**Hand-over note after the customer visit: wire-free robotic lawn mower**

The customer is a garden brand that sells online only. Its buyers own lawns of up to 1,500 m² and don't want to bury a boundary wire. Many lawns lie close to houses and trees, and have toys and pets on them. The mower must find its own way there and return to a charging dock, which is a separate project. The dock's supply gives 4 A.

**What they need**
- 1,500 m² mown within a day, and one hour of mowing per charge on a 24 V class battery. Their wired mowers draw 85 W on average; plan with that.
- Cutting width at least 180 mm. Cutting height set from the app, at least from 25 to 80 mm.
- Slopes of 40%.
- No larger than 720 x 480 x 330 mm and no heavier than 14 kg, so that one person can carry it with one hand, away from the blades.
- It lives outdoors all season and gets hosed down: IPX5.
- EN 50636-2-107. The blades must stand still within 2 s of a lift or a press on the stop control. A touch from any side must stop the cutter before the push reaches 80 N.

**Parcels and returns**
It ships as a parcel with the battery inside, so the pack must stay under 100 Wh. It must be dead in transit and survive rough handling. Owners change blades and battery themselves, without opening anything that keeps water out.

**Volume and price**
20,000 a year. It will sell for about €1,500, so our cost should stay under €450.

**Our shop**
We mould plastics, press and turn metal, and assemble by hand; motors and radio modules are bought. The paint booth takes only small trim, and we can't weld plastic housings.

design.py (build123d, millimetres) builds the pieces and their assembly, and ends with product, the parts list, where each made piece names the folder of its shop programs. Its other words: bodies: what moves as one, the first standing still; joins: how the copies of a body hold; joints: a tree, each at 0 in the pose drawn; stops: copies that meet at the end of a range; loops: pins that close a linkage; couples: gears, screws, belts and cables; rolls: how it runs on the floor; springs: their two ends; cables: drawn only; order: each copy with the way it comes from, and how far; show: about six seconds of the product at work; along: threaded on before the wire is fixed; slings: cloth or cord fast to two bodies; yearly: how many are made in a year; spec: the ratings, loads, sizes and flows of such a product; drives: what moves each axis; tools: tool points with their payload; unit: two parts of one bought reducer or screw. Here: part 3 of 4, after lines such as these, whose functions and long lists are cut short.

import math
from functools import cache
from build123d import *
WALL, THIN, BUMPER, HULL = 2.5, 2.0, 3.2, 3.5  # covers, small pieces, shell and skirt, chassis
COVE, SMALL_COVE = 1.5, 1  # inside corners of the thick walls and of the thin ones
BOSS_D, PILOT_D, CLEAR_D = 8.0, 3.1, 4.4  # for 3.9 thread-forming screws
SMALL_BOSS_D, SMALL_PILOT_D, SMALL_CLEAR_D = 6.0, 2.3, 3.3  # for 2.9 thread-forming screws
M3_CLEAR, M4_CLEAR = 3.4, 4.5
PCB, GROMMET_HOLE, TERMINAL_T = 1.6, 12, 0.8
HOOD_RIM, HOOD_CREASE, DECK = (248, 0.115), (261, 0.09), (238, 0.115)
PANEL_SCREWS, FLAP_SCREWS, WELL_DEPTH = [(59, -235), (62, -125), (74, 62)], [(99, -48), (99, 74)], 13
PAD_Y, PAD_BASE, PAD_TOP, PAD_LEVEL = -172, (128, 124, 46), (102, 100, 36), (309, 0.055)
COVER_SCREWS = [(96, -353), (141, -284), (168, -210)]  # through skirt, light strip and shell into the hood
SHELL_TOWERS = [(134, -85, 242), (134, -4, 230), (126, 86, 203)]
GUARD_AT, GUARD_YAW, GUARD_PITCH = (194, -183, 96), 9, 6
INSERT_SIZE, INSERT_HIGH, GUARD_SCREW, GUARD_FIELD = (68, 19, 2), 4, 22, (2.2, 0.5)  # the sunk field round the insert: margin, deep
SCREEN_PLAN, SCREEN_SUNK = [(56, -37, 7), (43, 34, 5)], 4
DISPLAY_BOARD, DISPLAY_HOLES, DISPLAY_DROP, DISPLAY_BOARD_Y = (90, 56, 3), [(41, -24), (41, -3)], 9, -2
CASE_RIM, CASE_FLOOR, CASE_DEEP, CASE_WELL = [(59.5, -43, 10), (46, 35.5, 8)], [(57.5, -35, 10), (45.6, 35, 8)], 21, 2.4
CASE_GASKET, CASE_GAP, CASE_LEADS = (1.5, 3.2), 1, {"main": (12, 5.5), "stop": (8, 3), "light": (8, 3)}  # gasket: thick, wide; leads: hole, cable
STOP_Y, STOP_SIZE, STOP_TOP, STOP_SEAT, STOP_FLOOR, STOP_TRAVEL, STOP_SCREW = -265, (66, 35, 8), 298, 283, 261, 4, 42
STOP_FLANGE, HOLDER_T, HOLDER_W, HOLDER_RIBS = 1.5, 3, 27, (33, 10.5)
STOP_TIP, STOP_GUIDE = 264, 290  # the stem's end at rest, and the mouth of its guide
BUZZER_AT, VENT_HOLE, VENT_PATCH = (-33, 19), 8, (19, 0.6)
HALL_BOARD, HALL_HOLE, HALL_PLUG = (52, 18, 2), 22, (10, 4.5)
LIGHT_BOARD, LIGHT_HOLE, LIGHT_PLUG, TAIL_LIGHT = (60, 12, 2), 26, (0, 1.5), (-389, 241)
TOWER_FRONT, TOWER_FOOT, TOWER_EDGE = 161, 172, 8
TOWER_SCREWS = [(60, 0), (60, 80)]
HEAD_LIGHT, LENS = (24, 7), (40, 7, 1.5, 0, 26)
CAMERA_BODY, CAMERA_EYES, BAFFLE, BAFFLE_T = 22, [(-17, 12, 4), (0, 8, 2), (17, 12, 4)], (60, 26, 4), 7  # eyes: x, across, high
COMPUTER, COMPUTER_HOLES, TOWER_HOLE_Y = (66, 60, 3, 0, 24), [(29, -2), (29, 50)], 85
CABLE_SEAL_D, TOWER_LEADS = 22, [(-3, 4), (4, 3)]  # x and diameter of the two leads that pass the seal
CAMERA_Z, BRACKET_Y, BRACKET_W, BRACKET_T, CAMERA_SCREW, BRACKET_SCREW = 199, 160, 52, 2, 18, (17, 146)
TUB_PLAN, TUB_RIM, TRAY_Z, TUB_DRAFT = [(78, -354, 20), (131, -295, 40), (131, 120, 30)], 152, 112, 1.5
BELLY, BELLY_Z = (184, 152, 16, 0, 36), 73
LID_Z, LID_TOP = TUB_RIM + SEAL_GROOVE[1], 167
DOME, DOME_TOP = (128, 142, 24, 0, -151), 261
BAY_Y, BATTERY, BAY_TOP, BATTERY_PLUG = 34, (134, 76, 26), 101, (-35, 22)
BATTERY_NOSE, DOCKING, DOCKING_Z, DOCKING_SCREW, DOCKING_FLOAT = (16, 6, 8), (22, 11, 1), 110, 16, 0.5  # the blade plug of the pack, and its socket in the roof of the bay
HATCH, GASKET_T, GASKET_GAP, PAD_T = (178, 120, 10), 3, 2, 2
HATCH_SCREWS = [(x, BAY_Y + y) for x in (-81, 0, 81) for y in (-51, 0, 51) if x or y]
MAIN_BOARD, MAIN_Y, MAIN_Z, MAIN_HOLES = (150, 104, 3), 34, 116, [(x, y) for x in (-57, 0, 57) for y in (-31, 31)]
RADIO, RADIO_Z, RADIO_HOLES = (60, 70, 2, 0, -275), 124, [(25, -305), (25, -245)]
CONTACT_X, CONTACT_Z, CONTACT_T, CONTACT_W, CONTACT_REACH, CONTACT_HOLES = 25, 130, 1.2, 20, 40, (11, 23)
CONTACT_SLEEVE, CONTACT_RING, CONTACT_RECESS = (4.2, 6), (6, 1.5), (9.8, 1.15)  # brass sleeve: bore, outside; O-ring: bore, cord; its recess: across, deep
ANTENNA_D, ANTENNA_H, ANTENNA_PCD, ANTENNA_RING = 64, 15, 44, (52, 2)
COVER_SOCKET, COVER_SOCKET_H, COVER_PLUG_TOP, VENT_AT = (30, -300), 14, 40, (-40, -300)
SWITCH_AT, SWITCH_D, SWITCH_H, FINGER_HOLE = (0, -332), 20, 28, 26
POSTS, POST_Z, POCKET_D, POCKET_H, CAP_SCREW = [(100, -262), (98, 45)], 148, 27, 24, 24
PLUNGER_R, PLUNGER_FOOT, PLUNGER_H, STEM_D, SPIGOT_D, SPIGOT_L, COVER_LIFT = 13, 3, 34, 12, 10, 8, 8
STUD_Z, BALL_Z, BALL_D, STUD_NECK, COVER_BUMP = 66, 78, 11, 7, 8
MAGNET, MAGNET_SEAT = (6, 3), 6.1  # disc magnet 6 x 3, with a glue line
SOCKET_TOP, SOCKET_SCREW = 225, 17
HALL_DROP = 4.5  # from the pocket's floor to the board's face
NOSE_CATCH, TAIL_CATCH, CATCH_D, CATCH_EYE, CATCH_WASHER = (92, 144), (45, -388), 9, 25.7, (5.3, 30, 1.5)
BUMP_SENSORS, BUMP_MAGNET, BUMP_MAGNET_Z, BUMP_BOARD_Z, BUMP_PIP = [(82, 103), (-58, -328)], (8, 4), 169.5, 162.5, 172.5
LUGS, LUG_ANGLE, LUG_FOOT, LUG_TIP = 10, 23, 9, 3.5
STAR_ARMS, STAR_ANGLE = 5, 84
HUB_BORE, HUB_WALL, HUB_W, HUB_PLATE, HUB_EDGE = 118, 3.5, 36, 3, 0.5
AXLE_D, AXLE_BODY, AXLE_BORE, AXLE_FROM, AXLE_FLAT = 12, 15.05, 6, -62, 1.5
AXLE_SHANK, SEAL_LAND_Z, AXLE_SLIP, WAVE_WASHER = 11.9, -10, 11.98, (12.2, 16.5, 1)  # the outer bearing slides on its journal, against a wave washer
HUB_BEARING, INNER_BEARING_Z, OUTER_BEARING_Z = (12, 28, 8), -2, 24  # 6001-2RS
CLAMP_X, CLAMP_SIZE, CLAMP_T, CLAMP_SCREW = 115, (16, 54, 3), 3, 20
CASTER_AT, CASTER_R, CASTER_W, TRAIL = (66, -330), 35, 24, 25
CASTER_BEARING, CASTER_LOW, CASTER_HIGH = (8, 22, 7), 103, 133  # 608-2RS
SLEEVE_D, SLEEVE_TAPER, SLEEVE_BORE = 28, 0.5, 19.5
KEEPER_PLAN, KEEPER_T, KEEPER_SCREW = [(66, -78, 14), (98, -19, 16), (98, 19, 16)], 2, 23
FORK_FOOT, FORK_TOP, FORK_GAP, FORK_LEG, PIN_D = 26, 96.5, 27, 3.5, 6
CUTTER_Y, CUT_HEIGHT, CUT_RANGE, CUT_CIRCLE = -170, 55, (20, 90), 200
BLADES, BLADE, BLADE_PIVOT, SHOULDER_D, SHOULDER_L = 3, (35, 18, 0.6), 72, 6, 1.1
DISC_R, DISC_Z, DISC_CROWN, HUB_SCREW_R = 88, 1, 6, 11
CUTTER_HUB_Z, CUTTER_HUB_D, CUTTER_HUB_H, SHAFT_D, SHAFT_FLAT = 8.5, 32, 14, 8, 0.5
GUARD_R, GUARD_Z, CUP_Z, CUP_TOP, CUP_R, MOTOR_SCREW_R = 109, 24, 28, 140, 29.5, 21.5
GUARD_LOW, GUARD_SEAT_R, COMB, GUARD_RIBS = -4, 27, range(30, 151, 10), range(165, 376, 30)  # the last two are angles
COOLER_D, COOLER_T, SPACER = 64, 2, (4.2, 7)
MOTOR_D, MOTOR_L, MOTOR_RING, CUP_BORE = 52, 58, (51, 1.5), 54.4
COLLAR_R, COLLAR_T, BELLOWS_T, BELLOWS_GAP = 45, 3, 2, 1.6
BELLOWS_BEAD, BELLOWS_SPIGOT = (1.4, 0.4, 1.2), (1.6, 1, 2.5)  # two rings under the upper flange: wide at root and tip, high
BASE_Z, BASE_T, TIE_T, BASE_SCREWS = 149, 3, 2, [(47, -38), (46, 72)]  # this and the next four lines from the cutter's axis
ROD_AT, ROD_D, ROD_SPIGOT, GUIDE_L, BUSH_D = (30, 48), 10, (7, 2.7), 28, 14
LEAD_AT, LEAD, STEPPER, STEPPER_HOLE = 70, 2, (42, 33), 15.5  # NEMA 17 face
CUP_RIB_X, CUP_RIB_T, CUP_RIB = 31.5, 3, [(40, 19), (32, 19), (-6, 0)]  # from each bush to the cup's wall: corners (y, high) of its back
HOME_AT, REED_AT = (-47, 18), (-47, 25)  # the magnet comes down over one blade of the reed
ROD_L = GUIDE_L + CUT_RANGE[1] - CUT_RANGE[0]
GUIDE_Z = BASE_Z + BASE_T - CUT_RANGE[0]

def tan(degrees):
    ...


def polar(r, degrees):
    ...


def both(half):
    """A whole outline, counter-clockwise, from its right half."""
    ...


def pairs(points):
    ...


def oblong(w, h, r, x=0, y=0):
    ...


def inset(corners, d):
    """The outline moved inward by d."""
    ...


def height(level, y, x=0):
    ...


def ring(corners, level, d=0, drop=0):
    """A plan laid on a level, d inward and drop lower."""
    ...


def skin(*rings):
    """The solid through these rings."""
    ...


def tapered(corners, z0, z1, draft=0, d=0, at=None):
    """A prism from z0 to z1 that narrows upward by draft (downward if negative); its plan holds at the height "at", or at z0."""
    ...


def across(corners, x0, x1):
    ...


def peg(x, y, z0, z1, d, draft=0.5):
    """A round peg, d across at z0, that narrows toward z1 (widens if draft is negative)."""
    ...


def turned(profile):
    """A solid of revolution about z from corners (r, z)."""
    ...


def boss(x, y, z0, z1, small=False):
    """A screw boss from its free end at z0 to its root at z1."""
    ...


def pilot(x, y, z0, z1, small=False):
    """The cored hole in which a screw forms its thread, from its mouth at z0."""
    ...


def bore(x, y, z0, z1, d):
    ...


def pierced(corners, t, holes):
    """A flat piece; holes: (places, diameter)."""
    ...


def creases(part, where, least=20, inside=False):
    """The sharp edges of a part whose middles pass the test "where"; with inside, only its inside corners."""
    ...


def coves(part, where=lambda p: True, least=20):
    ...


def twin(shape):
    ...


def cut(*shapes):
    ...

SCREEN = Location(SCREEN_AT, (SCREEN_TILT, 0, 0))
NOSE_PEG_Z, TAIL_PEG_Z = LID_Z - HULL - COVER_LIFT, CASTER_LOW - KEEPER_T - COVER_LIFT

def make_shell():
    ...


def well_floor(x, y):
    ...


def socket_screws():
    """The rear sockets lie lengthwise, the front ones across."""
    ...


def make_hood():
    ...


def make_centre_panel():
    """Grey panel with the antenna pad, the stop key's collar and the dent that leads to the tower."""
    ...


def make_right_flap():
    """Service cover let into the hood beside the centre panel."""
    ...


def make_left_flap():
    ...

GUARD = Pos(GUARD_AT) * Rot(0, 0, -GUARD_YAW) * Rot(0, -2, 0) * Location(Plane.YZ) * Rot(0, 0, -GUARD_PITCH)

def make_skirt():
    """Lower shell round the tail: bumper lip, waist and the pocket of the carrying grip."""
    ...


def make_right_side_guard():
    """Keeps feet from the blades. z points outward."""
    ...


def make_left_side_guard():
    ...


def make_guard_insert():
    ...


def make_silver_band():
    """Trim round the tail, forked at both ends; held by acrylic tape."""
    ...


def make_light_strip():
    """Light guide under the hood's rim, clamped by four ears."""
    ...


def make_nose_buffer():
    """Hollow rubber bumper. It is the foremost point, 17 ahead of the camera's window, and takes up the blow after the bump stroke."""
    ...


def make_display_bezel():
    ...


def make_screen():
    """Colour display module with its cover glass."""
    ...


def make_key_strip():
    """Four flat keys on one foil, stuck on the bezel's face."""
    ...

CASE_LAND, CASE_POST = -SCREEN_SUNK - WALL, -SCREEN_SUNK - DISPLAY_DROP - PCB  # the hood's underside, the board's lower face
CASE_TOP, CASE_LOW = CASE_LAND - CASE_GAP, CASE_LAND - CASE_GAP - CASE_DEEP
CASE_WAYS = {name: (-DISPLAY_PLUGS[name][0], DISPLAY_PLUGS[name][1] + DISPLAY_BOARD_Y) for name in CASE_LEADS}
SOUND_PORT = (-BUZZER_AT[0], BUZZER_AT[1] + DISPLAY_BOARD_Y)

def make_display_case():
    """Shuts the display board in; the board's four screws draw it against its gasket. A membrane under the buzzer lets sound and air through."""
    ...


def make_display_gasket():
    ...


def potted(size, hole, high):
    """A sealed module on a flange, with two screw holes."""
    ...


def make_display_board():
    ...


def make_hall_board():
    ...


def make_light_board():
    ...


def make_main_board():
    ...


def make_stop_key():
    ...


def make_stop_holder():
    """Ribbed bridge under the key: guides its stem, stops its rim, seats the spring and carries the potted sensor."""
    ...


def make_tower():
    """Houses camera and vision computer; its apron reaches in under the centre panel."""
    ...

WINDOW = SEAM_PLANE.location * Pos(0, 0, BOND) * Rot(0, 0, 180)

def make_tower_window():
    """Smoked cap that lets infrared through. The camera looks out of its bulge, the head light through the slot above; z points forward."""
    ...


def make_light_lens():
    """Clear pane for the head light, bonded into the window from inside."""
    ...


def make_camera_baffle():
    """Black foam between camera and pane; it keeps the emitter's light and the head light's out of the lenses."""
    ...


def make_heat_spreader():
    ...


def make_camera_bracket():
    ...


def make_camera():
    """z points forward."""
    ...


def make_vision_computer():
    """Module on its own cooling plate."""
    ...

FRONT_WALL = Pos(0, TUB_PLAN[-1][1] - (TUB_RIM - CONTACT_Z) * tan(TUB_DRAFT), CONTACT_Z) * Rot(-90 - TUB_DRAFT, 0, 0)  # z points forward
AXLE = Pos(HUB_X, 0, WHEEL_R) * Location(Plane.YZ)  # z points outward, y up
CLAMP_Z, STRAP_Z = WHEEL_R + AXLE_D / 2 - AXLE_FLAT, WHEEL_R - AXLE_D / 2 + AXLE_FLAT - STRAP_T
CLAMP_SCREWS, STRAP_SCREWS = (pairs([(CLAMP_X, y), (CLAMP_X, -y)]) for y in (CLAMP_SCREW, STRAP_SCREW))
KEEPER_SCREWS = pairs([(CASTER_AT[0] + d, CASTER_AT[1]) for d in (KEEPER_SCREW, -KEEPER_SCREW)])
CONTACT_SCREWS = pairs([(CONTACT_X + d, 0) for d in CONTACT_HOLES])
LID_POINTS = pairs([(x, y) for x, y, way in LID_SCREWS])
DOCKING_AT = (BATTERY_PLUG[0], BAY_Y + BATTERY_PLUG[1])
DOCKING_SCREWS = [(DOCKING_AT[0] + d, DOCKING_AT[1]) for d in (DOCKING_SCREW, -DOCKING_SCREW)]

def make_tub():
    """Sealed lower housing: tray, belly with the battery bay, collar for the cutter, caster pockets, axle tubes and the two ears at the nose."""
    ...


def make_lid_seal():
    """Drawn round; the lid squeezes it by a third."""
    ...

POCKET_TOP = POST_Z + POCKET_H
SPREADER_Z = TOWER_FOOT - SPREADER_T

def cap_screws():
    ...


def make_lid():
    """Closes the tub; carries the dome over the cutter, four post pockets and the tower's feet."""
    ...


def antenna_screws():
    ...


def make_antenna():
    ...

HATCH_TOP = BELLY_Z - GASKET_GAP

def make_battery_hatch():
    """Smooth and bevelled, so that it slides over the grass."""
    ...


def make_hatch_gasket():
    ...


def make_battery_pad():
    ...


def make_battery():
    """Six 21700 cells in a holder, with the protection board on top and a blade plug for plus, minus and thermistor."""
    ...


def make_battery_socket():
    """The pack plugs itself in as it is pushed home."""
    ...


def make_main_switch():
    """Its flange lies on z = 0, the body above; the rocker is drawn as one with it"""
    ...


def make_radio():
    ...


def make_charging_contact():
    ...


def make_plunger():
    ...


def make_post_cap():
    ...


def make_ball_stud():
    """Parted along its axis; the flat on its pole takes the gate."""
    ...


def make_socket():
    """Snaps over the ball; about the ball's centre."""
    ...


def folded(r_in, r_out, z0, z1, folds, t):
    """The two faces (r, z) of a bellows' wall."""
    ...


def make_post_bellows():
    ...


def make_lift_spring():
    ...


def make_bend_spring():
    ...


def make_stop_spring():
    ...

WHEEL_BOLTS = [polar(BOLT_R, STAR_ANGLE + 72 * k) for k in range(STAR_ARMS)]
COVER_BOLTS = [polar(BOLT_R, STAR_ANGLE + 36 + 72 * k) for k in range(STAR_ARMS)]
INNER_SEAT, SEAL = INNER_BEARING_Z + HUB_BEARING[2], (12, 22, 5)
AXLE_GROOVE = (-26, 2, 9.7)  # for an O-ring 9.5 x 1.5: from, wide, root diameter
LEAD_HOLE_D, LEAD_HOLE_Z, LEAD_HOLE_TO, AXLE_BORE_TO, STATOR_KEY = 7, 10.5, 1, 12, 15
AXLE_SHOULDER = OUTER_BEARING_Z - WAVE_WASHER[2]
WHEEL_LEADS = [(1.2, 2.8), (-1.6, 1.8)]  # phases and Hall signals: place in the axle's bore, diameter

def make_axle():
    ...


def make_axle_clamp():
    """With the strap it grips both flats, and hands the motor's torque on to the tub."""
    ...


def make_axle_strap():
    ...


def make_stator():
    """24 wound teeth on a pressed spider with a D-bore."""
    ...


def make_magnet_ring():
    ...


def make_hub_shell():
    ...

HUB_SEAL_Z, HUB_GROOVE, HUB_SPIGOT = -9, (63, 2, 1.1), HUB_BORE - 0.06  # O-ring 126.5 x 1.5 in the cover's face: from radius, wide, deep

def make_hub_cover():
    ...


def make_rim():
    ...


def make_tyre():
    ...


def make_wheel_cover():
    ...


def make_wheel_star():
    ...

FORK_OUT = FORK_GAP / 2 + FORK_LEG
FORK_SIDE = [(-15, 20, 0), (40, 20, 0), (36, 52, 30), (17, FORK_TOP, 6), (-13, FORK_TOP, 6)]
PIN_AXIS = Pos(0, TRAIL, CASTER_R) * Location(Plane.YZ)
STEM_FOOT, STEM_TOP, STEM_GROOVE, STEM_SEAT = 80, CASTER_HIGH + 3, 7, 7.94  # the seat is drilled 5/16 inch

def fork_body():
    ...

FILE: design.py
def fork_trims():
    """The way for the wheel, and the slant of the legs."""
    way = skin(*(ring(oblong(FORK_GAP - 2 * (z - CASTER_R) * tan(0.6), 110, 0), z) for z in (18, 75)))
    return [way, across([(-50, 15, 0), (50, 15, 0), (50, FORK_FOOT, 0), (17, FORK_FOOT, 8), (-14, 75, 0), (-50, 75, 0)], -50, 50)]


def make_caster_fork():
    with BuildPart() as fork:
        add(fork_body())
        cut(across(inset(FORK_SIDE, FORK_LEG), -25, 25) & tapered(oblong(FORK_GAP, 100, 0), 19, 100, 0.6, 0, CASTER_R))
        cut(*fork_trims())
        add(peg(0, 0, STEM_FOOT, FORK_TOP - 1, 14, -1))
        cut(bore(0, 0, STEM_FOOT, 100, STEM_SEAT), PIN_AXIS * bore(0, 0, -20, 20, PIN_D + 0.1))
    return fork.part


def make_caster_wheel():
    half, hub = CASTER_W / 2, FORK_GAP / 2 - 0.4
    side = [(PIN_D / 2 + 0.25, hub), (6, hub), (6.3, 2.5), (7.3, 1.5), (CASTER_R - 4.5, 1.5), (CASTER_R - 3.8, 2.5), (CASTER_R - 3.6, half), (CASTER_R - 1.6, half), (CASTER_R - 0.1, half / 2)]
    with BuildPart() as wheel:
        add(turned([(PIN_D / 2 + 0.12, 0), *side, (CASTER_R, 0), *((r, -z) for r, z in reversed(side))]))
    return wheel.part


def make_caster_stem():
    r = CASTER_BEARING[0] / 2
    with BuildPart() as stem:
        add(turned([(0, STEM_FOOT + 1), (r - 0.5, STEM_FOOT + 1), (r, STEM_FOOT + 1.5), (r, FORK_TOP), (5.5, FORK_TOP), (5.5, CASTER_LOW), (r, CASTER_LOW), (r, CASTER_HIGH + 0.05), (STEM_GROOVE / 2, CASTER_HIGH + 0.05),
                    (STEM_GROOVE / 2, CASTER_HIGH + 1), (r, CASTER_HIGH + 1), (r, STEM_TOP - 0.5), (r - 0.5, STEM_TOP), (0, STEM_TOP)]))
    return stem.part


CASTER_SEAT = CASTER_BEARING[1] - 0.01  # K7
KEEPER_HOLES = [([(x, 0) for x, y in KEEPER_SCREWS], CLEAR_D), (pairs([(CASTER_AT[0], 0)]), SLEEVE_BORE),
                (pairs([(TAIL_CATCH[0], TAIL_CATCH[1] - CASTER_AT[1])]), CATCH_EYE), ([(SWITCH_AT[0], SWITCH_AT[1] - CASTER_AT[1])], FINGER_HOLE)]


def make_caster_sleeve():
    """Holds both bearings; its taper seats in the tub's pocket."""
    seat, low, high = CASTER_SEAT / 2, CASTER_LOW + CASTER_BEARING[2], CASTER_HIGH - CASTER_BEARING[2]
    foot, head = SLEEVE_D / 2, SLEEVE_D / 2 - (CASTER_HIGH - CASTER_LOW) * tan(SLEEVE_TAPER)
    with BuildPart() as sleeve:
        add(turned([(seat, CASTER_LOW + 0.4), (seat + 0.4, CASTER_LOW), (foot, CASTER_LOW), (head, CASTER_HIGH - 0.5), (head - 0.5, CASTER_HIGH), (seat + 0.4, CASTER_HIGH), (seat, CASTER_HIGH - 0.4),
                    (seat, high), (SLEEVE_BORE / 2, high), (SLEEVE_BORE / 2, low), (seat, low)]))
    return sleeve.part


def make_caster_keeper():
    """Keeps both sleeves in their pockets, shields the main switch, and has the two eyes under the carrying grip."""
    return pierced(both(KEEPER_PLAN), KEEPER_T, KEEPER_HOLES)


PIN_GROOVE = 2 * FORK_OUT + 0.3


def make_caster_pin():
    r = PIN_D / 2
    with BuildPart() as pin:
        add(turned([(0, -2), (4.6, -2), (5, -1.6), (5, 0), (r, 0), (r, PIN_GROOVE), (2.5, PIN_GROOVE), (2.5, PIN_GROOVE + 0.8), (r, PIN_GROOVE + 0.8), (r, PIN_GROOVE + 2.5), (r - 0.5, PIN_GROOVE + 3), (0, PIN_GROOVE + 3)]))
    return pin.part


# ================================================================ cutter, from the blades' underside
BLADE_ANGLES = [90 + 360 / BLADES * k for k in range(BLADES)]
BLADE_REACH = round(math.sqrt((CUT_CIRCLE / 2) ** 2 - (BLADE[1] / 2) ** 2) - BLADE_PIVOT, 1)
HUB_SCREWS = [polar(HUB_SCREW_R, a + 60) for a in BLADE_ANGLES]
MOTOR_SCREWS = [polar(MOTOR_SCREW_R, 45 + 90 * k) for k in range(4)]
SET_SCREW_Z, BEVEL, RELIEF_D, RELIEF_L = CUTTER_HUB_Z + 10, 20, 3.1, 1.1
ARM_Z, NUT_Z, NUT_SCREW = CUP_TOP - 4, CUP_TOP + 7, 11
RODS, BUSH_SEAT = pairs([ROD_AT]), BUSH_D - 0.1


def make_blade():
    """About its pivot; both long edges are ground."""
    length, wide, t = BLADE
    with BuildPart() as blade:
        add(across([(-wide / 2, 0, 0), (wide / 2, 0, 0), (wide / 2 - t / tan(BEVEL), t, 0), (t / tan(BEVEL) - wide / 2, t, 0)], BLADE_REACH - length, BLADE_REACH))
        cut(bore(0, 0, -1, 1, SHOULDER_D + 0.3))
    return blade.part


def make_blade_screw():
    """The shoulder's end is z = 0; it seats on the brass insert."""
    with BuildPart() as screw:
        add(turned([(0, -SHOULDER_L - 3), (4.2, -SHOULDER_L - 3), (5, -SHOULDER_L - 2.2), (5, -SHOULDER_L), (SHOULDER_D / 2, -SHOULDER_L), (SHOULDER_D / 2, 0), (RELIEF_D / 2, 0), (RELIEF_D / 2, RELIEF_L), (2, RELIEF_L), (2, 6.5), (1.55, 7), (0, 7)]))
        with BuildSketch(Plane.XY.offset(-SHOULDER_L - 3)):
            RegularPolygon(1.5, 6, major_radius=False)
        extrude(amount=2.2, mode=Mode.SUBTRACT)
    return screw.part


def make_cutting_disc():
    top = DISC_Z + WALL
    with BuildPart() as disc:
        add(turned([(6.1, DISC_CROWN), (19, DISC_CROWN), (34, DISC_Z), (DISC_R - 1, DISC_Z), (DISC_R, DISC_Z + 1), (DISC_R - 0.15, DISC_Z + 7), (DISC_R - 2.2, DISC_Z + 7), (DISC_R - 2.4, top), (34.5, top), (19.5, CUTTER_HUB_Z), (6.15, CUTTER_HUB_Z)]))
        with PolarLocations(0, 2 * BLADES, BLADE_ANGLES[0]):
            add(tapered(oblong(55, 1.8, 0, 58.8), top - 0.5, DISC_Z + 6, 1))
        add([peg(*polar(BLADE_PIVOT, a), top - 0.5, DISC_Z + 10, 10.4, 1) for a in BLADE_ANGLES])
        cut(*(bore(*polar(BLADE_PIVOT, a), 0, DISC_Z + 8, 5) for a in BLADE_ANGLES), *(bore(x, y, 0, 10, M4_CLEAR) for x, y in HUB_SCREWS))
    return disc.part


def make_disc_hub():
    z0, r = CUTTER_HUB_Z, CUTTER_HUB_D / 2
    with BuildPart() as hub:
        add(turned([(SHAFT_D / 2, z0 - 2), (5.7, z0 - 2), (6, z0 - 1.7), (6, z0), (r - 0.3, z0), (r, z0 + 0.3), (r, z0 + 5.7), (r - 0.3, z0 + 6), (8.5, z0 + 6), (8.5, z0 + CUTTER_HUB_H - 0.3), (8.2, z0 + CUTTER_HUB_H), (SHAFT_D / 2, z0 + CUTTER_HUB_H)]))
        cut(*(bore(x, y, 0, z0 + 7, 4) for x, y in HUB_SCREWS), Pos(0, 0, SET_SCREW_Z) * Rot(-90, 0, 0) * bore(0, 0, 0, 10, 4))
    return hub.part


def blade_guard_body(w=0):
    with BuildPart() as body:
        add(turned([(0, GUARD_LOW - w), (GUARD_R - w, GUARD_LOW - w), (GUARD_R - 0.5 - w, 13 - 0.4 * w), (GUARD_R - 4 - 0.4 * w, 16.5 - w), (44 - 0.4 * w, 16.5 - w), (35 - 0.4 * w, CUP_Z - BELLOWS_GAP - w),
                    (0, CUP_Z - BELLOWS_GAP - w)]))
        fillet(creases(body.part, lambda p: p.Z > 0) if w else coves(body.part), COVE)
    return body.part

def comb_slots():
    """They let in the grass ahead."""
    return [Rot(0, 0, a) * tapered(oblong(16, 8, 0, GUARD_R), GUARD_LOW - 1, 9, 3) for a in COMB]


def guard_rib(buttress):
    """Along x over the guard's back; a buttress runs on down the outside of a comb tooth."""
    end = [(GUARD_R - 1.5, GUARD_LOW, 0), (GUARD_R + 3.5, GUARD_LOW, 0), (GUARD_R + 2.5, 14, 0)] if buttress else [(GUARD_R - 2, 12, 0), (GUARD_R - 2, 14, 0)]
    side = [(38, 20.5, 0), (38, 12, 0), *([(GUARD_R - 5, 12, 0)] if buttress else []), *end, (GUARD_R - 7, 19.5, 0)]
    return Rot(0, 0, -90) * across(side, -2, 2) & tapered(oblong(300, 2.2, 0), GUARD_LOW - 1, 22, 0.6)


def make_blade_guard():
    with BuildPart() as guard:
        add([blade_guard_body(), peg(0, 0, CUP_Z - 2, CUP_Z, 2 * GUARD_SEAT_R, 1)])
        add([Rot(0, 0, a + COMB.step / 2) * guard_rib(True) for a in COMB[:-1]] + [Rot(0, 0, a) * guard_rib(False) for a in GUARD_RIBS])
        cut(blade_guard_body(CUP_Z - BELLOWS_GAP - GUARD_Z))
        cut(peg(0, 0, 20, 30, CUTTER_HUB_D + 1.4, 1), *(peg(x, y, 20, 30, SPACER[1] + 0.35) for x, y in MOTOR_SCREWS))
        cut(*comb_slots())
    return guard.part


COOLER_HOLES = [([(0, 0)], CUTTER_HUB_D + 0.6), (MOTOR_SCREWS, 4.3)]


def make_cooling_plate():
    """The motor's screws pull metal on metal, through this plate and four spacers, which also lead its heat into the disc's draught."""
    with BuildPart() as plate:
        with BuildSketch():
            Circle(COOLER_D / 2)
            for points, d in COOLER_HOLES:
                with Locations(points):
                    Circle(d / 2, mode=Mode.SUBTRACT)
        extrude(amount=COOLER_T)
    return plate.part


def cup_rib():
    """Stands on the arm, over the cup's wall, and hands a push on the guard on to the right guide bush."""
    side = [(CUP_RIB[-1][0], CUP_TOP - 1, 0), (CUP_RIB[0][0], CUP_TOP - 1, 0), *((y, CUP_TOP + high, 0) for y, high in CUP_RIB)]
    return across(side, CUP_RIB_X - CUP_RIB_T, CUP_RIB_X + CUP_RIB_T) & tapered(oblong(CUP_RIB_T, 200, 0, CUP_RIB_X), CUP_TOP - 1, GUIDE_Z + GUIDE_L, 0.6)


def make_motor_cup():
    """Holds the cutter motor; its arm carries the two guide bushes and the lead nut."""
    arm = [(22, -26, 14), (40, 5, 20), (41, 58, 12), (17, 84, 10), (-17, 84, 10), (-41, 58, 12), (-55, 18, 8), (-22, -26, 14)]
    with BuildPart() as cup:
        add([peg(0, 0, CUP_Z, CUP_TOP, 2 * CUP_R, -0.7), peg(0, 0, ARM_Z, CUP_TOP, 2 * CUP_R + 9, -1), tapered(arm, ARM_Z, CUP_TOP, -1)])
        add([peg(x, y, z0, z1, BUSH_D + 5.4, 0.6) for x, y in RODS for z0, z1 in ((CUP_TOP, GUIDE_Z + GUIDE_L), (CUP_TOP, GUIDE_Z))])
        add(tapered(oblong(2 * ROD_AT[0] - BUSH_D - 1, 2.6, 0, 0, ROD_AT[1]), CUP_TOP - 1, CUP_TOP + 12, 1))
        add(twin(cup_rib()))
        cut(peg(0, 0, CUP_Z + 3, CUP_TOP + 1, CUP_BORE, -0.7))
        fillet(coves(cup.part, lambda p: p.Z < CUP_TOP + 0.1), SMALL_COVE)
        add([boss(x, LEAD_AT, NUT_Z, CUP_TOP - 1, True) for x in (NUT_SCREW, -NUT_SCREW)])
        cut(bore(0, 0, CUP_Z - 1, CUP_Z + 4, 22.1), *(bore(x, y, CUP_Z - 1, CUP_Z + 4, SPACER[1] + 0.2) for x, y in MOTOR_SCREWS))
        cut(*(bore(x, y, GUIDE_Z - 1, GUIDE_Z + GUIDE_L + 1, BUSH_SEAT) for x, y in RODS), peg(0, LEAD_AT, ARM_Z - 1, CUP_TOP + 1, 12.4, -1), bore(*HOME_AT, ARM_Z - 1, ARM_Z + MAGNET[1], MAGNET_SEAT))
        cut(*(pilot(x, LEAD_AT, NUT_Z, ARM_Z + 1.5, True) for x in (NUT_SCREW, -NUT_SCREW)))
    return cup.part


BELLOWS_ENDS = (CUP_Z - BELLOWS_T + 0.2, BASE_Z - CUT_HEIGHT - BELLOWS_T + 0.2)
CUTTER_FOLDS = (32.5, 41.5, BELLOWS_ENDS[0] + 5, BELLOWS_ENDS[1] - 3, 7, 2)


def make_cutter_bellows():
    """As it stands at the drawn cutting height. The bead seals on the collar's rim; the spigot centres it there."""
    low, top = BELLOWS_ENDS
    ridge = lambda r, root, tip, high: turned([(r - root / 2, top), (r - tip / 2, top - high), (r + tip / 2, top - high), (r + root / 2, top)])
    with BuildPart() as bellows:
        inner, outer = folded(*CUTTER_FOLDS)
        add(turned([(GUARD_SEAT_R + 0.2, low), (GUARD_SEAT_R + 0.2, low + BELLOWS_T), (31.5, low + BELLOWS_T), *inner, (32.5, top + BELLOWS_T), (COLLAR_R + COLLAR_T, top + BELLOWS_T), (COLLAR_R + COLLAR_T, top), (34.5, top), *outer, (33.2, low)]))
        add([ridge(COLLAR_R + COLLAR_T / 2, *BELLOWS_BEAD), ridge(COLLAR_R - 1, *BELLOWS_SPIGOT)])
    return bellows.part


def make_cutter_motor():
    with BuildPart() as motor:
        face = CUP_Z + 3
        add(turned([(SHAFT_D / 2 + 0.05, face - 2), (11, face - 2), (11, face), (MOTOR_D / 2, face), (MOTOR_D / 2, face + MOTOR_L - 3), (MOTOR_D / 2 - 3, face + MOTOR_L), (0, face + MOTOR_L), (0, face + 51), (SHAFT_D / 2 + 0.05, face + 51)]))
        cut(*(bore(x, y, face, face + 8, 4) for x, y in MOTOR_SCREWS))
    return motor.part


def make_cutter_shaft():
    with BuildPart() as shaft:
        add(bore(0, 0, CUTTER_HUB_Z - 1, CUP_Z + 53.9, SHAFT_D))
        with Locations((0, SHAFT_D / 2 - SHAFT_FLAT, SET_SCREW_Z)):  # the flat is closed at both ends, so the hub can't drop off
            Box(10, 3, 6, align=(Align.CENTER, Align.MIN, Align.CENTER), mode=Mode.SUBTRACT)
    return shaft.part


# ---------------------------------------------------------------- height drive, about the cutter's axis
BASE_PLAN, LEAD_WAY = [(58, -54, 16), (64, 92, 12)], (50, 32)
STEPPER_SCREWS = [(x, LEAD_AT + y) for x in (STEPPER_HOLE, -STEPPER_HOLE) for y in (STEPPER_HOLE, -STEPPER_HOLE)]
BASE_HOLES = [(pairs(BASE_SCREWS), CLEAR_D), (STEPPER_SCREWS, M3_CLEAR), ([(0, LEAD_AT)], 22.2), ([(0, 0)], 65), ([LEAD_WAY], GROMMET_HOLE)]
TIE_PLATE = (2 * ROD_AT[0] + 20, 20, 6)


def make_lift_base():
    return pierced(both(BASE_PLAN), BASE_T, [*BASE_HOLES, (RODS, ROD_SPIGOT[0])])


def make_tie_plate():
    return pierced(oblong(*TIE_PLATE), TIE_T, [(pairs([(ROD_AT[0], 0)]), M4_CLEAR)])


ROD_FOOT, ROD_HEAD, ROD_PLAY, SPIGOT_PLAY = (5, 4.2, 13), (4, 3.3, 10), 0.07, 0.02  # the tapped ends: thread, core, deep


def tapped_end(d, core, deep):
    """Corners (r, depth) of a blind thread, from the drill's point to the mouth."""
    return [(0, deep + 3 + core / 2 * tan(20)), (core / 2, deep + 3), (core / 2, deep), (d / 2, deep), (d / 2, 0)]


def make_guide_rod():
    """Its spigot stands in a reamed hole of the base; the shoulder is z = 0."""
    r, pin, foot = (ROD_D - ROD_PLAY) / 2, (ROD_SPIGOT[0] - SPIGOT_PLAY) / 2, -ROD_SPIGOT[1]
    with BuildPart() as rod:
        add(turned([*((x, foot + z) for x, z in tapped_end(*ROD_FOOT)), (pin - 0.3, foot), (pin, foot + 0.3), (pin, 0), (r - 0.2, 0), (r, 0.2),
                    (r, ROD_L - 0.4), (r - 0.4, ROD_L), *((x, ROD_L - z) for x, z in reversed(tapped_end(*ROD_HEAD)))]))
    return rod.part


def make_stepper():
    """Its face is z = 0."""
    with BuildPart() as motor:
        with BuildSketch():
            Rectangle(STEPPER[0], STEPPER[0])
            chamfer(vertices(), 4)
        extrude(amount=-STEPPER[1])
        add(bore(0, 0, 0, 2, 22))
        cut(bore(0, 0, 5 - STEPPER[1], 3, 8.1), bore(0, 0, 7.9 - STEPPER[1], -7.9, 22.2), *(bore(x, y - LEAD_AT, 0, -5.5, 3) for x, y in STEPPER_SCREWS))
    return motor.part


def make_lead_screw():
    """One piece with the stepper's rotor."""
    with BuildPart() as spindle:
        add([bore(0, 0, 5.1 - STEPPER[1], ROD_L - 6, 8), bore(0, 0, 8 - STEPPER[1], -8, 22)])
    return spindle.part


def make_lead_nut():
    with BuildPart() as nut:
        add([bore(0, 0, -10, 0, 12), tapered(oblong(2 * NUT_SCREW + 8, 14, 4), 0, 3)])
        cut(bore(0, 0, -11, 4, 8.1), *(bore(x, 0, -1, 4, SMALL_CLEAR_D) for x in (NUT_SCREW, -NUT_SCREW)))
    return nut.part


def make_home_switch():
    return tapered(oblong(10, 22, 1), 0, 3)


# ================================================================ standard parts
def screw(d, length, head_d, head_h, hexagon=0, point=0.12):
    """Its origin lies under the head."""
    r, tip = d / 2, point * d
    with BuildPart() as part:
        crown = [(head_d / 2, head_h - 0.35), (head_d / 2 - 0.35, head_h)] if hexagon else [(head_d / 2, 0.55 * head_h), (0.33 * head_d, head_h)]
        add(turned([(0, -length), (max(r - tip, 0.1 * d), -length), (r, tip - length), (r, 0), (head_d / 2, 0), *crown, (0, head_h)]))
        with BuildSketch(Plane.XY.offset(head_h)):
            if hexagon:
                RegularPolygon(hexagon / 2, 6, major_radius=False)
            else:
                Rectangle(0.5 * head_d, 0.12 * head_d)
                Rectangle(0.12 * head_d, 0.5 * head_d)
        extrude(amount=-0.55 * head_h, mode=Mode.SUBTRACT)
    return part.part


def tapping(d, length):
    return screw(d, length, 1.9 * d, 0.83 * d, point=0.8)


def tube(inside, outside, length):
    return turned([(inside / 2, 0), (outside / 2, 0), (outside / 2, length), (inside / 2, length)])


def bearing_rings(inside, outside, wide):
    split_d = inside + 0.32 * (outside - inside)
    return tube(inside, split_d, wide), tube(split_d + 0.1, outside, wide)


def o_ring(inside, cord):
    return Solid.make_torus((inside + cord) / 2, cord / 2)


def hexagon(flats, high, hole):
    with BuildPart() as nut:
        with BuildSketch():
            RegularPolygon(flats / 2, 6, major_radius=False)
            Circle(hole / 2, mode=Mode.SUBTRACT)
        extrude(amount=high)
    return nut.part


def make_lock_nut():
    with BuildPart() as nut:
        add([hexagon(5.5, 2.4, 3), tube(3, 5, 4)])
    return nut.part


def e_clip(groove, outside, thick):
    with BuildPart() as clip:
        with BuildSketch():
            Circle(outside / 2)
            Circle(groove / 2, mode=Mode.SUBTRACT)
            with Locations((outside / 2, 0)):
                Rectangle(outside, 0.85 * groove, mode=Mode.SUBTRACT)
        extrude(amount=thick)
    return clip.part


def make_cover_socket():
    """Threaded at both ends; a gasket under its hexagon seals on the lid."""
    with BuildPart() as socket:
        add([hexagon(15, 3.5, 7), bore(0, 0, -8, COVER_SOCKET_H, 12)])
    return socket.part


def make_cover_plug():
    """Moulded round its lead, which runs down to the pins."""
    r = CASE_LEADS["main"][1] / 2
    return turned([(6, 6), (7.4, 6), (7.4, 18), (6.5, 19), (6.5, 30), (4, COVER_PLUG_TOP), (r, COVER_PLUG_TOP), (r, COVER_SOCKET_H), (6, COVER_SOCKET_H)])


def make_grommet():
    """For the lift base, from z = 0."""
    r = GROMMET_HOLE / 2
    with BuildPart() as grommet:
        add(turned([(4.3, -1.5), (r + 1, -1.5), (r + 1.5, 0), (r, 0), (r, BASE_T), (r + 1.5, BASE_T), (r + 1, BASE_T + 1.5), (4.3, BASE_T + 1.5)]))
    return grommet.part


def sealing_grommet(hole, leads):
    """For a wall 2 thick, from z = 0; its groove is narrower than that. It is slit to each lead (x, diameter), so that leads go in with their plugs on; the slit is not drawn"""
    r, low, top = hole / 2 + 0.025 * hole, 0.3, THIN - 0.3
    with BuildPart() as seal:
        add(turned([(0, -1.5), (r + 0.4, -1.5), (r + 1.2, low), (r, low), (r, top), (r + 2, top), (r + 2, top + 1.5), (0, top + 1.5)]))
        cut(*(bore(x, 0, -3, 5, d) for x, d in leads))
    return seal.part


def make_axle_plug():
    """Seals the motor's two leads in the axle's bore."""
    with BuildPart() as plug:
        add(bore(0, 0, AXLE_FROM + 1, AXLE_FROM + 9, AXLE_BORE + 0.8))
        cut(*(bore(x, 0, AXLE_FROM, AXLE_FROM + 10, d) for x, d in WHEEL_LEADS))
    return plug.part


def make_ring_terminal():
    with BuildPart() as terminal:
        add([bore(0, 0, 0, TERMINAL_T, 8), tapered(oblong(4, 6, 0, y=-5), 0, TERMINAL_T), Pos(0, -6, 1.8) * Rot(90, 0, 0) * bore(0, 0, 0, 5, 3.5)])
        cut(bore(0, 0, -1, 2, 4.3))
    return terminal.part


def make_set_screw():
    with BuildPart() as grub:
        add(turned([(0, -5), (1.55, -5), (2, -4.5), (2, 0), (0, 0)]))
        with BuildSketch():
            RegularPolygon(1, 6, major_radius=False)
        extrude(amount=-2, mode=Mode.SUBTRACT)
    return grub.part


# ================================================================ where everything stands
FLIP = Rot(180, 0, 0)
SIDES = [Rot(0, 0, 0), Rot(0, 0, 180)]
HUBS = [side * AXLE for side in SIDES]
CASTERS = [Pos(x, y) for x, y in pairs([CASTER_AT])]
POCKETS = [Pos(x, y, POST_Z) for x, y in pairs(POSTS)]
CUTTER = Pos(0, CUTTER_Y, CUT_HEIGHT)
LIFT = Pos(0, CUTTER_Y, BASE_Z)
STOP = Pos(0, STOP_Y)
GUARDS = [GUARD, Pos(-GUARD_AT[0], *GUARD_AT[1:]) * Rot(0, 0, GUARD_YAW) * Rot(0, 2, 0) * Rot(0, 0, 180) * Location(Plane.YZ) * Rot(0, 0, GUARD_PITCH)]
CONTACTS = [FRONT_WALL * Pos(x, 0) * Rot(0, 0, math.copysign(90, x)) for x in (CONTACT_X, -CONTACT_X)]
TERMINALS = [FRONT_WALL * Pos(side * (CONTACT_X + CONTACT_HOLES[0]), 0, -HULL) * Rot(0, 180, 0) for side in (1, -1)]
PIVOTS = [CUTTER * Rot(0, 0, a) * Pos(BLADE_PIVOT, 0) for a in BLADE_ANGLES]
ALONG_Y = Rot(-90, 0, 0)


def at(points, z=0, turn=Location(), frame=Location()):
    return [frame * Pos(x, y, *(rest or [z])) * turn for x, y, *rest in points]


def on_hubs(points, z, turn=Location()):
    return [place for hub in HUBS for place in at(points, z, turn, hub)]


CENTRE = [(0, 0)]
HALL_BOARDS = [Pos(x, y, z) * Rot(0, 0, 180 * (y < 0)) * FLIP for points, z in ((pairs(POSTS), POST_Z - HALL_DROP), (BUMP_SENSORS, BUMP_BOARD_Z)) for x, y in points]
STOP_SENSOR = Pos(0, STOP_Y, STOP_FLOOR - HALL_DROP) * FLIP
TAIL_LAMP, HEAD_LAMP = Pos(0, *TAIL_LIGHT), WINDOW * Pos(0, HEAD_LIGHT[0], HEAD_LIGHT[1] - PCB) * Rot(0, 0, 180)
CATCHES = pairs([(*NOSE_CATCH, NOSE_PEG_Z - CATCH_WASHER[2]), (*TAIL_CATCH, TAIL_PEG_Z - CATCH_WASHER[2])])
DISPLAY = SCREEN * Pos(0, DISPLAY_BOARD_Y, -SCREEN_SUNK - DISPLAY_DROP) * Rot(0, 180, 0)
CAMERA = Pos(0, BRACKET_Y, CAMERA_Z) * ALONG_Y
MAIN = Pos(0, MAIN_Y, MAIN_Z)
HALL_HOLES, LIGHT_HOLES = pairs([(HALL_HOLE, 0)]), pairs([(LIGHT_HOLE, 0)])
FASTENERS = {  # piece: {what it holds: places}
    "Tapping screw 3.9x13": {
        "lid": at(LID_POINTS, LID_Z + WALL),
        "clamps": at(CLAMP_SCREWS, CLAMP_Z + CLAMP_T),
        "lift": at(pairs(BASE_SCREWS), BASE_T, frame=LIFT),
        "caps": at(cap_screws(), POCKET_TOP + 3),
        "tower": at(pairs(TOWER_SCREWS), TOWER_FOOT + 3),
        "keeper": at(KEEPER_SCREWS, CASTER_LOW - KEEPER_T, FLIP),
        "shell": at([(x, y, z - WALL) for x, y, z in pairs(SHELL_TOWERS)], turn=FLIP),
        "guards": [place for guard in GUARDS for place in at(pairs([(GUARD_SCREW, 0)]), -BUMPER, FLIP, guard)]},
    "Tapping screw 3.9x19": {"skirt": at([(x, y, height(DECK, y) - BUMPER - 3.2) for x, y in pairs(COVER_SCREWS)], turn=FLIP), "catches": at(CATCHES, turn=FLIP)},
    "Tapping screw 3.9x16": {"hatch": at(HATCH_SCREWS, HATCH_TOP - HULL, FLIP)},
    "Tapping screw 2.9x13": {"display": at(pairs(DISPLAY_HOLES), CASE_POST - CASE_WELL, FLIP, SCREEN)},
    "Tapping screw 2.9x9.5": {
        "main": at(MAIN_HOLES, PCB, frame=MAIN),
        "radio": at(pairs(RADIO_HOLES), RADIO_Z + PCB),
        "halls": [place for board in HALL_BOARDS for place in at(HALL_HOLES, PCB, frame=board)],
        "head light": at(LIGHT_HOLES, 0, FLIP, HEAD_LAMP),
        "battery socket": at(DOCKING_SCREWS, DOCKING_Z + THIN),
        "nut": at([(x, LEAD_AT) for x in (NUT_SCREW, -NUT_SCREW)], NUT_Z + 3, frame=CUTTER),
        "inlays": at([(x, y, well_floor(x, y) - THIN) for x, y in pairs(PANEL_SCREWS + FLAP_SCREWS)], turn=FLIP),
        "sockets": at(socket_screws(), SOCKET_TOP - 3, FLIP),
        "holder": at(pairs([(STOP_SCREW, STOP_Y)]), STOP_FLOOR - HOLDER_T, FLIP),
        "stop": at(HALL_HOLES, PCB, frame=STOP_SENSOR),
        "tail light": at(LIGHT_HOLES, PCB, frame=TAIL_LAMP)},
    "Cap screw M4x10": {
        "hubs": on_hubs(COVER_BOLTS, 0, FLIP),
        "rod heads": at(RODS, BASE_T + ROD_L + TIE_T, frame=LIFT),
        "contacts": [place for contact in CONTACTS for place in at([(0, -d) for d in CONTACT_HOLES], CONTACT_T, frame=contact)]},
    "Cap screw M5x12": {"rod feet": at(RODS, -1, FLIP, LIFT)},
    "Cap screw M4x16": {"straps": at(STRAP_SCREWS, CLAMP_Z + CLAMP_T), "motor": at(MOTOR_SCREWS, GUARD_Z - COOLER_T, FLIP, CUTTER)},
    "Tapping screw 3.9x25": {"wheels": on_hubs(WHEEL_BOLTS, 0, FLIP)},
    "Cap screw M4x8": {"disc": at(HUB_SCREWS, DISC_CROWN, FLIP, CUTTER)},
    "Pan screw M3x6": {
        "computer": at(pairs(COMPUTER_HOLES), SPREADER_Z, FLIP),
        "camera": at(pairs([(CAMERA_SCREW, 0)]), -BRACKET_T, FLIP, CAMERA)},
    "Pan screw M3x8": {"stepper": at(STEPPER_SCREWS, BASE_T, frame=LIFT), "antenna": at(antenna_screws(), DOME_TOP - HULL, FLIP), "bracket": at(pairs([BRACKET_SCREW]), SPREADER_Z, FLIP)}}


def places(piece):
    return [place for group in FASTENERS[piece].values() for place in group]


def screws(*uses):
    """The names of the screws that hold these things."""
    names = {}
    for piece, groups in FASTENERS.items():
        for number, use in enumerate((use for use, group in groups.items() for place in group), 1):
            names.setdefault(use, []).append(f"{piece}-{number}")
    return [name for use in uses for name in names[use]]


def each(piece, *numbers):
    return [f"{piece}-{n}" for n in numbers]


if __name__ == "__main__":
    def fitted(part, spots):
        return [spot * part for spot in spots]

    hub_inner, hub_outer = bearing_rings(*HUB_BEARING)
    caster_inner, caster_outer = bearing_rings(*CASTER_BEARING)
    hub_bearings = [hub * Pos(0, 0, z) for hub in HUBS for z in (INNER_BEARING_Z, OUTER_BEARING_Z)]
    caster_bearings = [caster * Pos(0, 0, z) for caster in CASTERS for z in (CASTER_LOW, CASTER_HIGH - CASTER_BEARING[2])]
    pins = [caster * PIN_AXIS * Pos(0, 0, -FORK_OUT) for caster in CASTERS]
    contact_washers = pairs([(CONTACT_X + CONTACT_HOLES[1], 0)])
    case_seal = lambda name: SCREEN * Pos(*CASE_WAYS[name], CASE_LOW) * sealing_grommet(CASE_LEADS[name][0], [(0, CASE_LEADS[name][1])])
    magnets = [*POCKETS, STOP * Pos(0, 0, STOP_TIP), CUTTER * Pos(*HOME_AT, ARM_Z)]
    assembly = Compound(children=[
        Pos() * make_tub(),  # Tub-1
        Pos() * make_lid(),  # Lid-1
        Pos() * make_lid_seal(),  # Lid seal-1
        Pos(0, BAY_Y) * make_battery_hatch(),  # Battery hatch-1
        Pos(0, BAY_Y, HATCH_TOP) * make_hatch_gasket(),  # Hatch gasket-1
        Pos(0, BAY_Y, BELLY_Z + 0.5) * make_battery(),  # Battery-1
        Pos(20, BAY_Y, BAY_TOP - PAD_T) * make_battery_pad(),  # Battery pad-1
        Pos(*DOCKING_AT) * make_battery_socket(),  # Battery socket-1
        Pos(*SWITCH_AT, TRAY_Z) * make_main_switch(),  # Main switch-1
        Pos(*SWITCH_AT, TRAY_Z + HULL) * hexagon(24, 4, SWITCH_D),  # Switch nut-1
        MAIN * make_main_board(),  # Main board-1
        *fitted(make_hall_board(), HALL_BOARDS),  # Hall board
        HEAD_LAMP * make_light_board(),  # Light board-1
        Pos(0, 0, RADIO_Z) * make_radio(),  # Radio module-1
        Pos(0, PAD_Y, DOME_TOP) * make_antenna(),  # Satellite antenna-1
        Pos(0, PAD_Y, DOME_TOP - 0.75) * o_ring(*ANTENNA_RING),  # Antenna O-ring-1
        *fitted(make_charging_contact(), CONTACTS),  # Charging contact
        *fitted(o_ring(*CONTACT_RING), at(CONTACT_SCREWS, -CONTACT_RECESS[1] / 2, frame=FRONT_WALL)),  # Contact O-ring
        *fitted(tube(*CONTACT_SLEEVE, HULL), at(CONTACT_SCREWS, -HULL, frame=FRONT_WALL)),  # Contact sleeve
        *fitted(tube(4.3, 9, TERMINAL_T), at(contact_washers, -HULL - TERMINAL_T, frame=FRONT_WALL)),  # Washer M4
        *fitted(hexagon(7, 3.2, 4), at(CONTACT_SCREWS, -HULL - TERMINAL_T - 3.2, frame=FRONT_WALL)),  # Nut M4
        *fitted(make_ring_terminal(), TERMINALS),  # Ring terminal
        LIFT * Pos(*LEAD_WAY) * make_grommet(),  # Grommet-1
        Pos(*COVER_SOCKET, LID_TOP) * make_cover_socket(),  # Cover socket-1
        Pos(*COVER_SOCKET, LID_TOP) * make_cover_plug(),  # Cover plug-1
        Pos(*COVER_SOCKET, LID_TOP - HULL - 4) * hexagon(16, 4, 12),  # Gland nut-1
        *fitted(bore(0, 0, 0, VENT_PATCH[1], VENT_PATCH[0]), [Pos(*VENT_AT, LID_TOP), SCREEN * Pos(*SOUND_PORT, CASE_LOW) * FLIP]),  # Vent membrane
        Pos() * make_tower(),  # Tower-1
        WINDOW * make_tower_window(),  # Tower window-1
        Pos(0, 0, SPREADER_Z) * make_heat_spreader(),  # Heat spreader-1
        *fitted(sealing_grommet(CABLE_SEAL_D, TOWER_LEADS), [Pos(0, TOWER_HOLE_Y, z) for z in (SPREADER_Z, LID_TOP - THIN)]),  # Cable seal
        WINDOW * make_light_lens(),  # Light lens-1
        CAMERA * Pos(0, 0, CAMERA_BODY - 1) * make_camera_baffle(),  # Camera baffle-1
        Pos(0, BRACKET_Y, TOWER_FOOT) * make_camera_bracket(),  # Camera bracket-1
        *fitted(make_lock_nut(), at(pairs([BRACKET_SCREW]), TOWER_FOOT + BRACKET_T)),  # Lock nut M3
        CAMERA * make_camera(),  # Camera-1
        Pos(0, 0, TOWER_FOOT) * make_vision_computer(),  # Vision computer-1
        *fitted(make_axle(), HUBS),  # Axle
        *fitted(make_axle_clamp(), at(pairs([(CLAMP_X, 0)]), CLAMP_Z)),  # Axle clamp
        *fitted(make_axle_strap(), at(pairs([(CLAMP_X, 0)]), STRAP_Z)),  # Axle strap
        *fitted(o_ring(AXLE_GROOVE[2] - 0.2, 1.5), on_hubs(CENTRE, AXLE_GROOVE[0] + AXLE_GROOVE[1] / 2)),  # Axle O-ring
        *fitted(tube(LEAD_HOLE_D - 1, LEAD_HOLE_D, 4), on_hubs([(0, LEAD_HOLE_D / 2)], LEAD_HOLE_Z, ALONG_Y)),  # Lead bush
        *fitted(make_axle_plug(), HUBS),  # Axle plug
        *fitted(make_stator(), HUBS),  # Wheel stator
        *fitted(make_magnet_ring(), HUBS),  # Wheel rotor
        *fitted(make_hub_shell(), HUBS),  # Hub shell
        *fitted(make_hub_cover(), HUBS),  # Hub cover
        *fitted(hub_inner, hub_bearings),  # Hub bearing inner ring
        *fitted(hub_outer, hub_bearings),  # Hub bearing outer ring
        *fitted(tube(*WAVE_WASHER), on_hubs(CENTRE, AXLE_SHOULDER)),  # Wave washer
        *fitted(tube(*SEAL), on_hubs(CENTRE, HUB_SEAL_Z + 0.6)),  # Shaft seal
        *fitted(o_ring(126.5, 1.5), on_hubs(CENTRE, HUB_PLATE - HUB_GROOVE[2] / 2)),  # Hub O-ring
        *fitted(make_rim(), HUBS),  # Rim
        *fitted(make_tyre(), on_hubs(CENTRE, 0, Rot(0, 0, LUG_ANGLE))),  # Tyre
        *fitted(make_wheel_cover(), HUBS),  # Wheel cover
        *fitted(make_wheel_star(), on_hubs(CENTRE, 0, Rot(0, 0, STAR_ANGLE))),  # Wheel star
        *fitted(make_caster_fork(), CASTERS),  # Caster fork
        *fitted(make_caster_stem(), CASTERS),  # Caster stem
        *fitted(make_caster_sleeve(), CASTERS),  # Caster sleeve
        Pos(0, CASTER_AT[1], CASTER_LOW - KEEPER_T) * make_caster_keeper(),  # Caster keeper-1
        *fitted(make_caster_wheel(), [caster * PIN_AXIS for caster in CASTERS]),  # Caster wheel
        *fitted(make_caster_pin(), pins),  # Caster pin
        *fitted(e_clip(5, 11, 0.7), [pin * Pos(0, 0, PIN_GROOVE + 0.05) for pin in pins]),  # Pin clip
        *fitted(e_clip(STEM_GROOVE, 14, 0.9), at(pairs([CASTER_AT]), CASTER_HIGH + 0.07)),  # Stem clip
        *fitted(caster_inner, caster_bearings),  # Caster bearing inner ring
        *fitted(caster_outer, caster_bearings),  # Caster bearing outer ring
        LIFT * make_lift_base(),  # Lift base-1
        *fitted(make_guide_rod(), at(RODS, BASE_T, frame=LIFT)),  # Guide rod
        *fitted(tube(5.3, 10, 1), at(RODS, -1, frame=LIFT)),  # Washer M5
        LIFT * Pos(0, ROD_AT[1], BASE_T + ROD_L) * make_tie_plate(),  # Tie plate-1
        LIFT * Pos(0, LEAD_AT) * make_stepper(),  # Lift motor-1
        LIFT * Pos(0, LEAD_AT) * make_lead_screw(),  # Lead screw-1
        CUTTER * Pos(0, LEAD_AT, NUT_Z) * make_lead_nut(),  # Lead nut-1
        LIFT * Pos(*REED_AT, BASE_T) * make_home_switch(),  # Home switch-1
        CUTTER * make_motor_cup(),  # Motor cup-1
        *fitted(tube(ROD_D + 0.03, BUSH_D, GUIDE_L), at(RODS, GUIDE_Z, frame=CUTTER)),  # Guide bush
        CUTTER * make_cutter_bellows(),  # Cutter bellows-1
        CUTTER * Pos(0, 0, CUP_Z + 3 + SMALL_COVE) * o_ring(MOTOR_RING[0] + 0.7, MOTOR_RING[1]),  # Motor O-ring-1
        CUTTER * make_cutter_motor(),  # Cutter motor-1
        CUTTER * make_cutter_shaft(),  # Cutter rotor-1
        CUTTER * make_blade_guard(),  # Blade guard-1
        *fitted(tube(*SPACER, CUP_Z + 3 - GUARD_Z), at(MOTOR_SCREWS, GUARD_Z, frame=CUTTER)),  # Motor spacer

        CUTTER * Pos(0, 0, GUARD_Z - COOLER_T) * make_cooling_plate(),  # Cooling plate-1
        CUTTER * make_disc_hub(),  # Disc hub-1
        CUTTER * Pos(0, SHAFT_D / 2 - SHAFT_FLAT + 5, SET_SCREW_Z) * ALONG_Y * make_set_screw(),  # Set screw-1
        CUTTER * make_cutting_disc(),  # Cutting disc-1
        *fitted(turned([(2, -6), (2.5, -6), (2.5, 0), (2, 0)]), [pivot * Pos(0, 0, DISC_Z) * FLIP for pivot in PIVOTS]),  # Blade insert
        *fitted(make_blade(), PIVOTS),  # Blade
        *fitted(make_blade_screw(), [pivot * Pos(0, 0, DISC_Z) for pivot in PIVOTS]),  # Blade screw
        *fitted(make_plunger(), POCKETS),  # Plunger
        *fitted(bore(0, 0, 0, MAGNET[1], MAGNET[0]), magnets),  # Magnet
        *fitted(make_lift_spring(), at(pairs(POSTS), POST_Z + PLUNGER_FOOT)),  # Lift spring
        *fitted(o_ring(27, 2), at(pairs(POSTS), POCKET_TOP - 0.75)),  # Cap O-ring
        *fitted(make_post_cap(), POCKETS),  # Post cap
        *fitted(make_bend_spring(), at(pairs(POSTS), POST_Z + PLUNGER_H)),  # Bend spring
        *fitted(make_ball_stud(), POCKETS),  # Ball stud
        *fitted(make_post_bellows(), POCKETS),  # Post bellows
        *fitted(make_socket(), [Pos(x, y, POST_Z + BALL_Z) * Rot(0, 0, 90 * (y < 0)) for x, y in pairs(POSTS)]),  # Socket
        Pos() * make_hood(),  # Hood-1
        Pos() * make_centre_panel(),  # Centre panel-1
        Pos() * make_right_flap(),  # Right flap-1
        Pos() * make_left_flap(),  # Left flap-1
        Pos() * make_shell(),  # Shell-1
        Pos() * make_skirt(),  # Skirt-1
        Pos() * make_silver_band(),  # Silver band-1
        Pos() * make_light_strip(),  # Light strip-1
        Pos() * make_nose_buffer(),  # Nose buffer-1
        *fitted(tube(*CATCH_WASHER), at(CATCHES)),  # Catch washer
        *fitted(bore(0, 0, 0, BUMP_MAGNET[1], BUMP_MAGNET[0]), at(BUMP_SENSORS, BUMP_MAGNET_Z)),  # Bump magnet
        TAIL_LAMP * potted(LIGHT_BOARD, LIGHT_HOLE, 5),  # Tail light-1
        GUARDS[0] * make_right_side_guard(),  # Right side guard-1
        GUARDS[1] * make_left_side_guard(),  # Left side guard-1
        *fitted(make_guard_insert(), GUARDS),  # Guard insert
        SCREEN * make_display_bezel(),  # Display bezel-1
        SCREEN * make_screen(),  # Screen-1
        SCREEN * make_key_strip(),  # Key strip-1
        DISPLAY * make_display_board(),  # Display board-1
        SCREEN * make_display_case(),  # Display case-1
        SCREEN * Pos(0, 0, CASE_TOP) * make_display_gasket(),  # Display gasket-1
        case_seal("main"),  # Cover lead seal-1
        *[case_seal(name) for name in ("stop", "light")],  # Lead seal
        STOP_SENSOR * potted(HALL_BOARD, HALL_HOLE, 5),  # Stop sensor-1
        STOP * make_stop_key(),  # Stop key-1
        STOP * Pos(0, 0, STOP_FLOOR) * make_stop_spring(),  # Stop spring-1
        STOP * make_stop_holder(),  # Stop holder-1
        *fitted(tapping(3.9, 13), places("Tapping screw 3.9x13")),  # Tapping screw 3.9x13
        *fitted(tapping(3.9, 16), places("Tapping screw 3.9x16")),  # Tapping screw 3.9x16
        *fitted(tapping(3.9, 19), places("Tapping screw 3.9x19")),  # Tapping screw 3.9x19
        *fitted(tapping(3.9, 25), places("Tapping screw 3.9x25")),  # Tapping screw 3.9x25
        *fitted(tapping(2.9, 9.5), places("Tapping screw 2.9x9.5")),  # Tapping screw 2.9x9.5
        *fitted(tapping(2.9, 13), places("Tapping screw 2.9x13")),  # Tapping screw 2.9x13
        *fitted(screw(4, 8, 7, 4, 3), places("Cap screw M4x8")),  # Cap screw M4x8
        *fitted(screw(4, 10, 7, 4, 3), places("Cap screw M4x10")),  # Cap screw M4x10
        *fitted(screw(4, 16, 7, 4, 3), places("Cap screw M4x16")),  # Cap screw M4x16
        *fitted(screw(5, 12, 8.5, 5, 4), places("Cap screw M5x12")),  # Cap screw M5x12
        *fitted(screw(3, 6, 5.6, 2.4), places("Pan screw M3x6")),  # Pan screw M3x6
        *fitted(screw(3, 8, 5.6, 2.4), places("Pan screw M3x8")),  # Pan screw M3x8
    ])


# ================================================================ the product
GREY, RED, BLACK, STEEL = "#566263 plastic", "#e9253f plastic", "#1e1f20 plastic", "stainless steel"
X, Y, Z, BACK, DOWN = [1, 0, 0], [0, 1, 0], [0, 0, 1], [0, -1, 0], [0, 0, -1]
FOUR, TWO, THREE = (1, 2, 3, 4), (1, 2), (1, 2, 3)
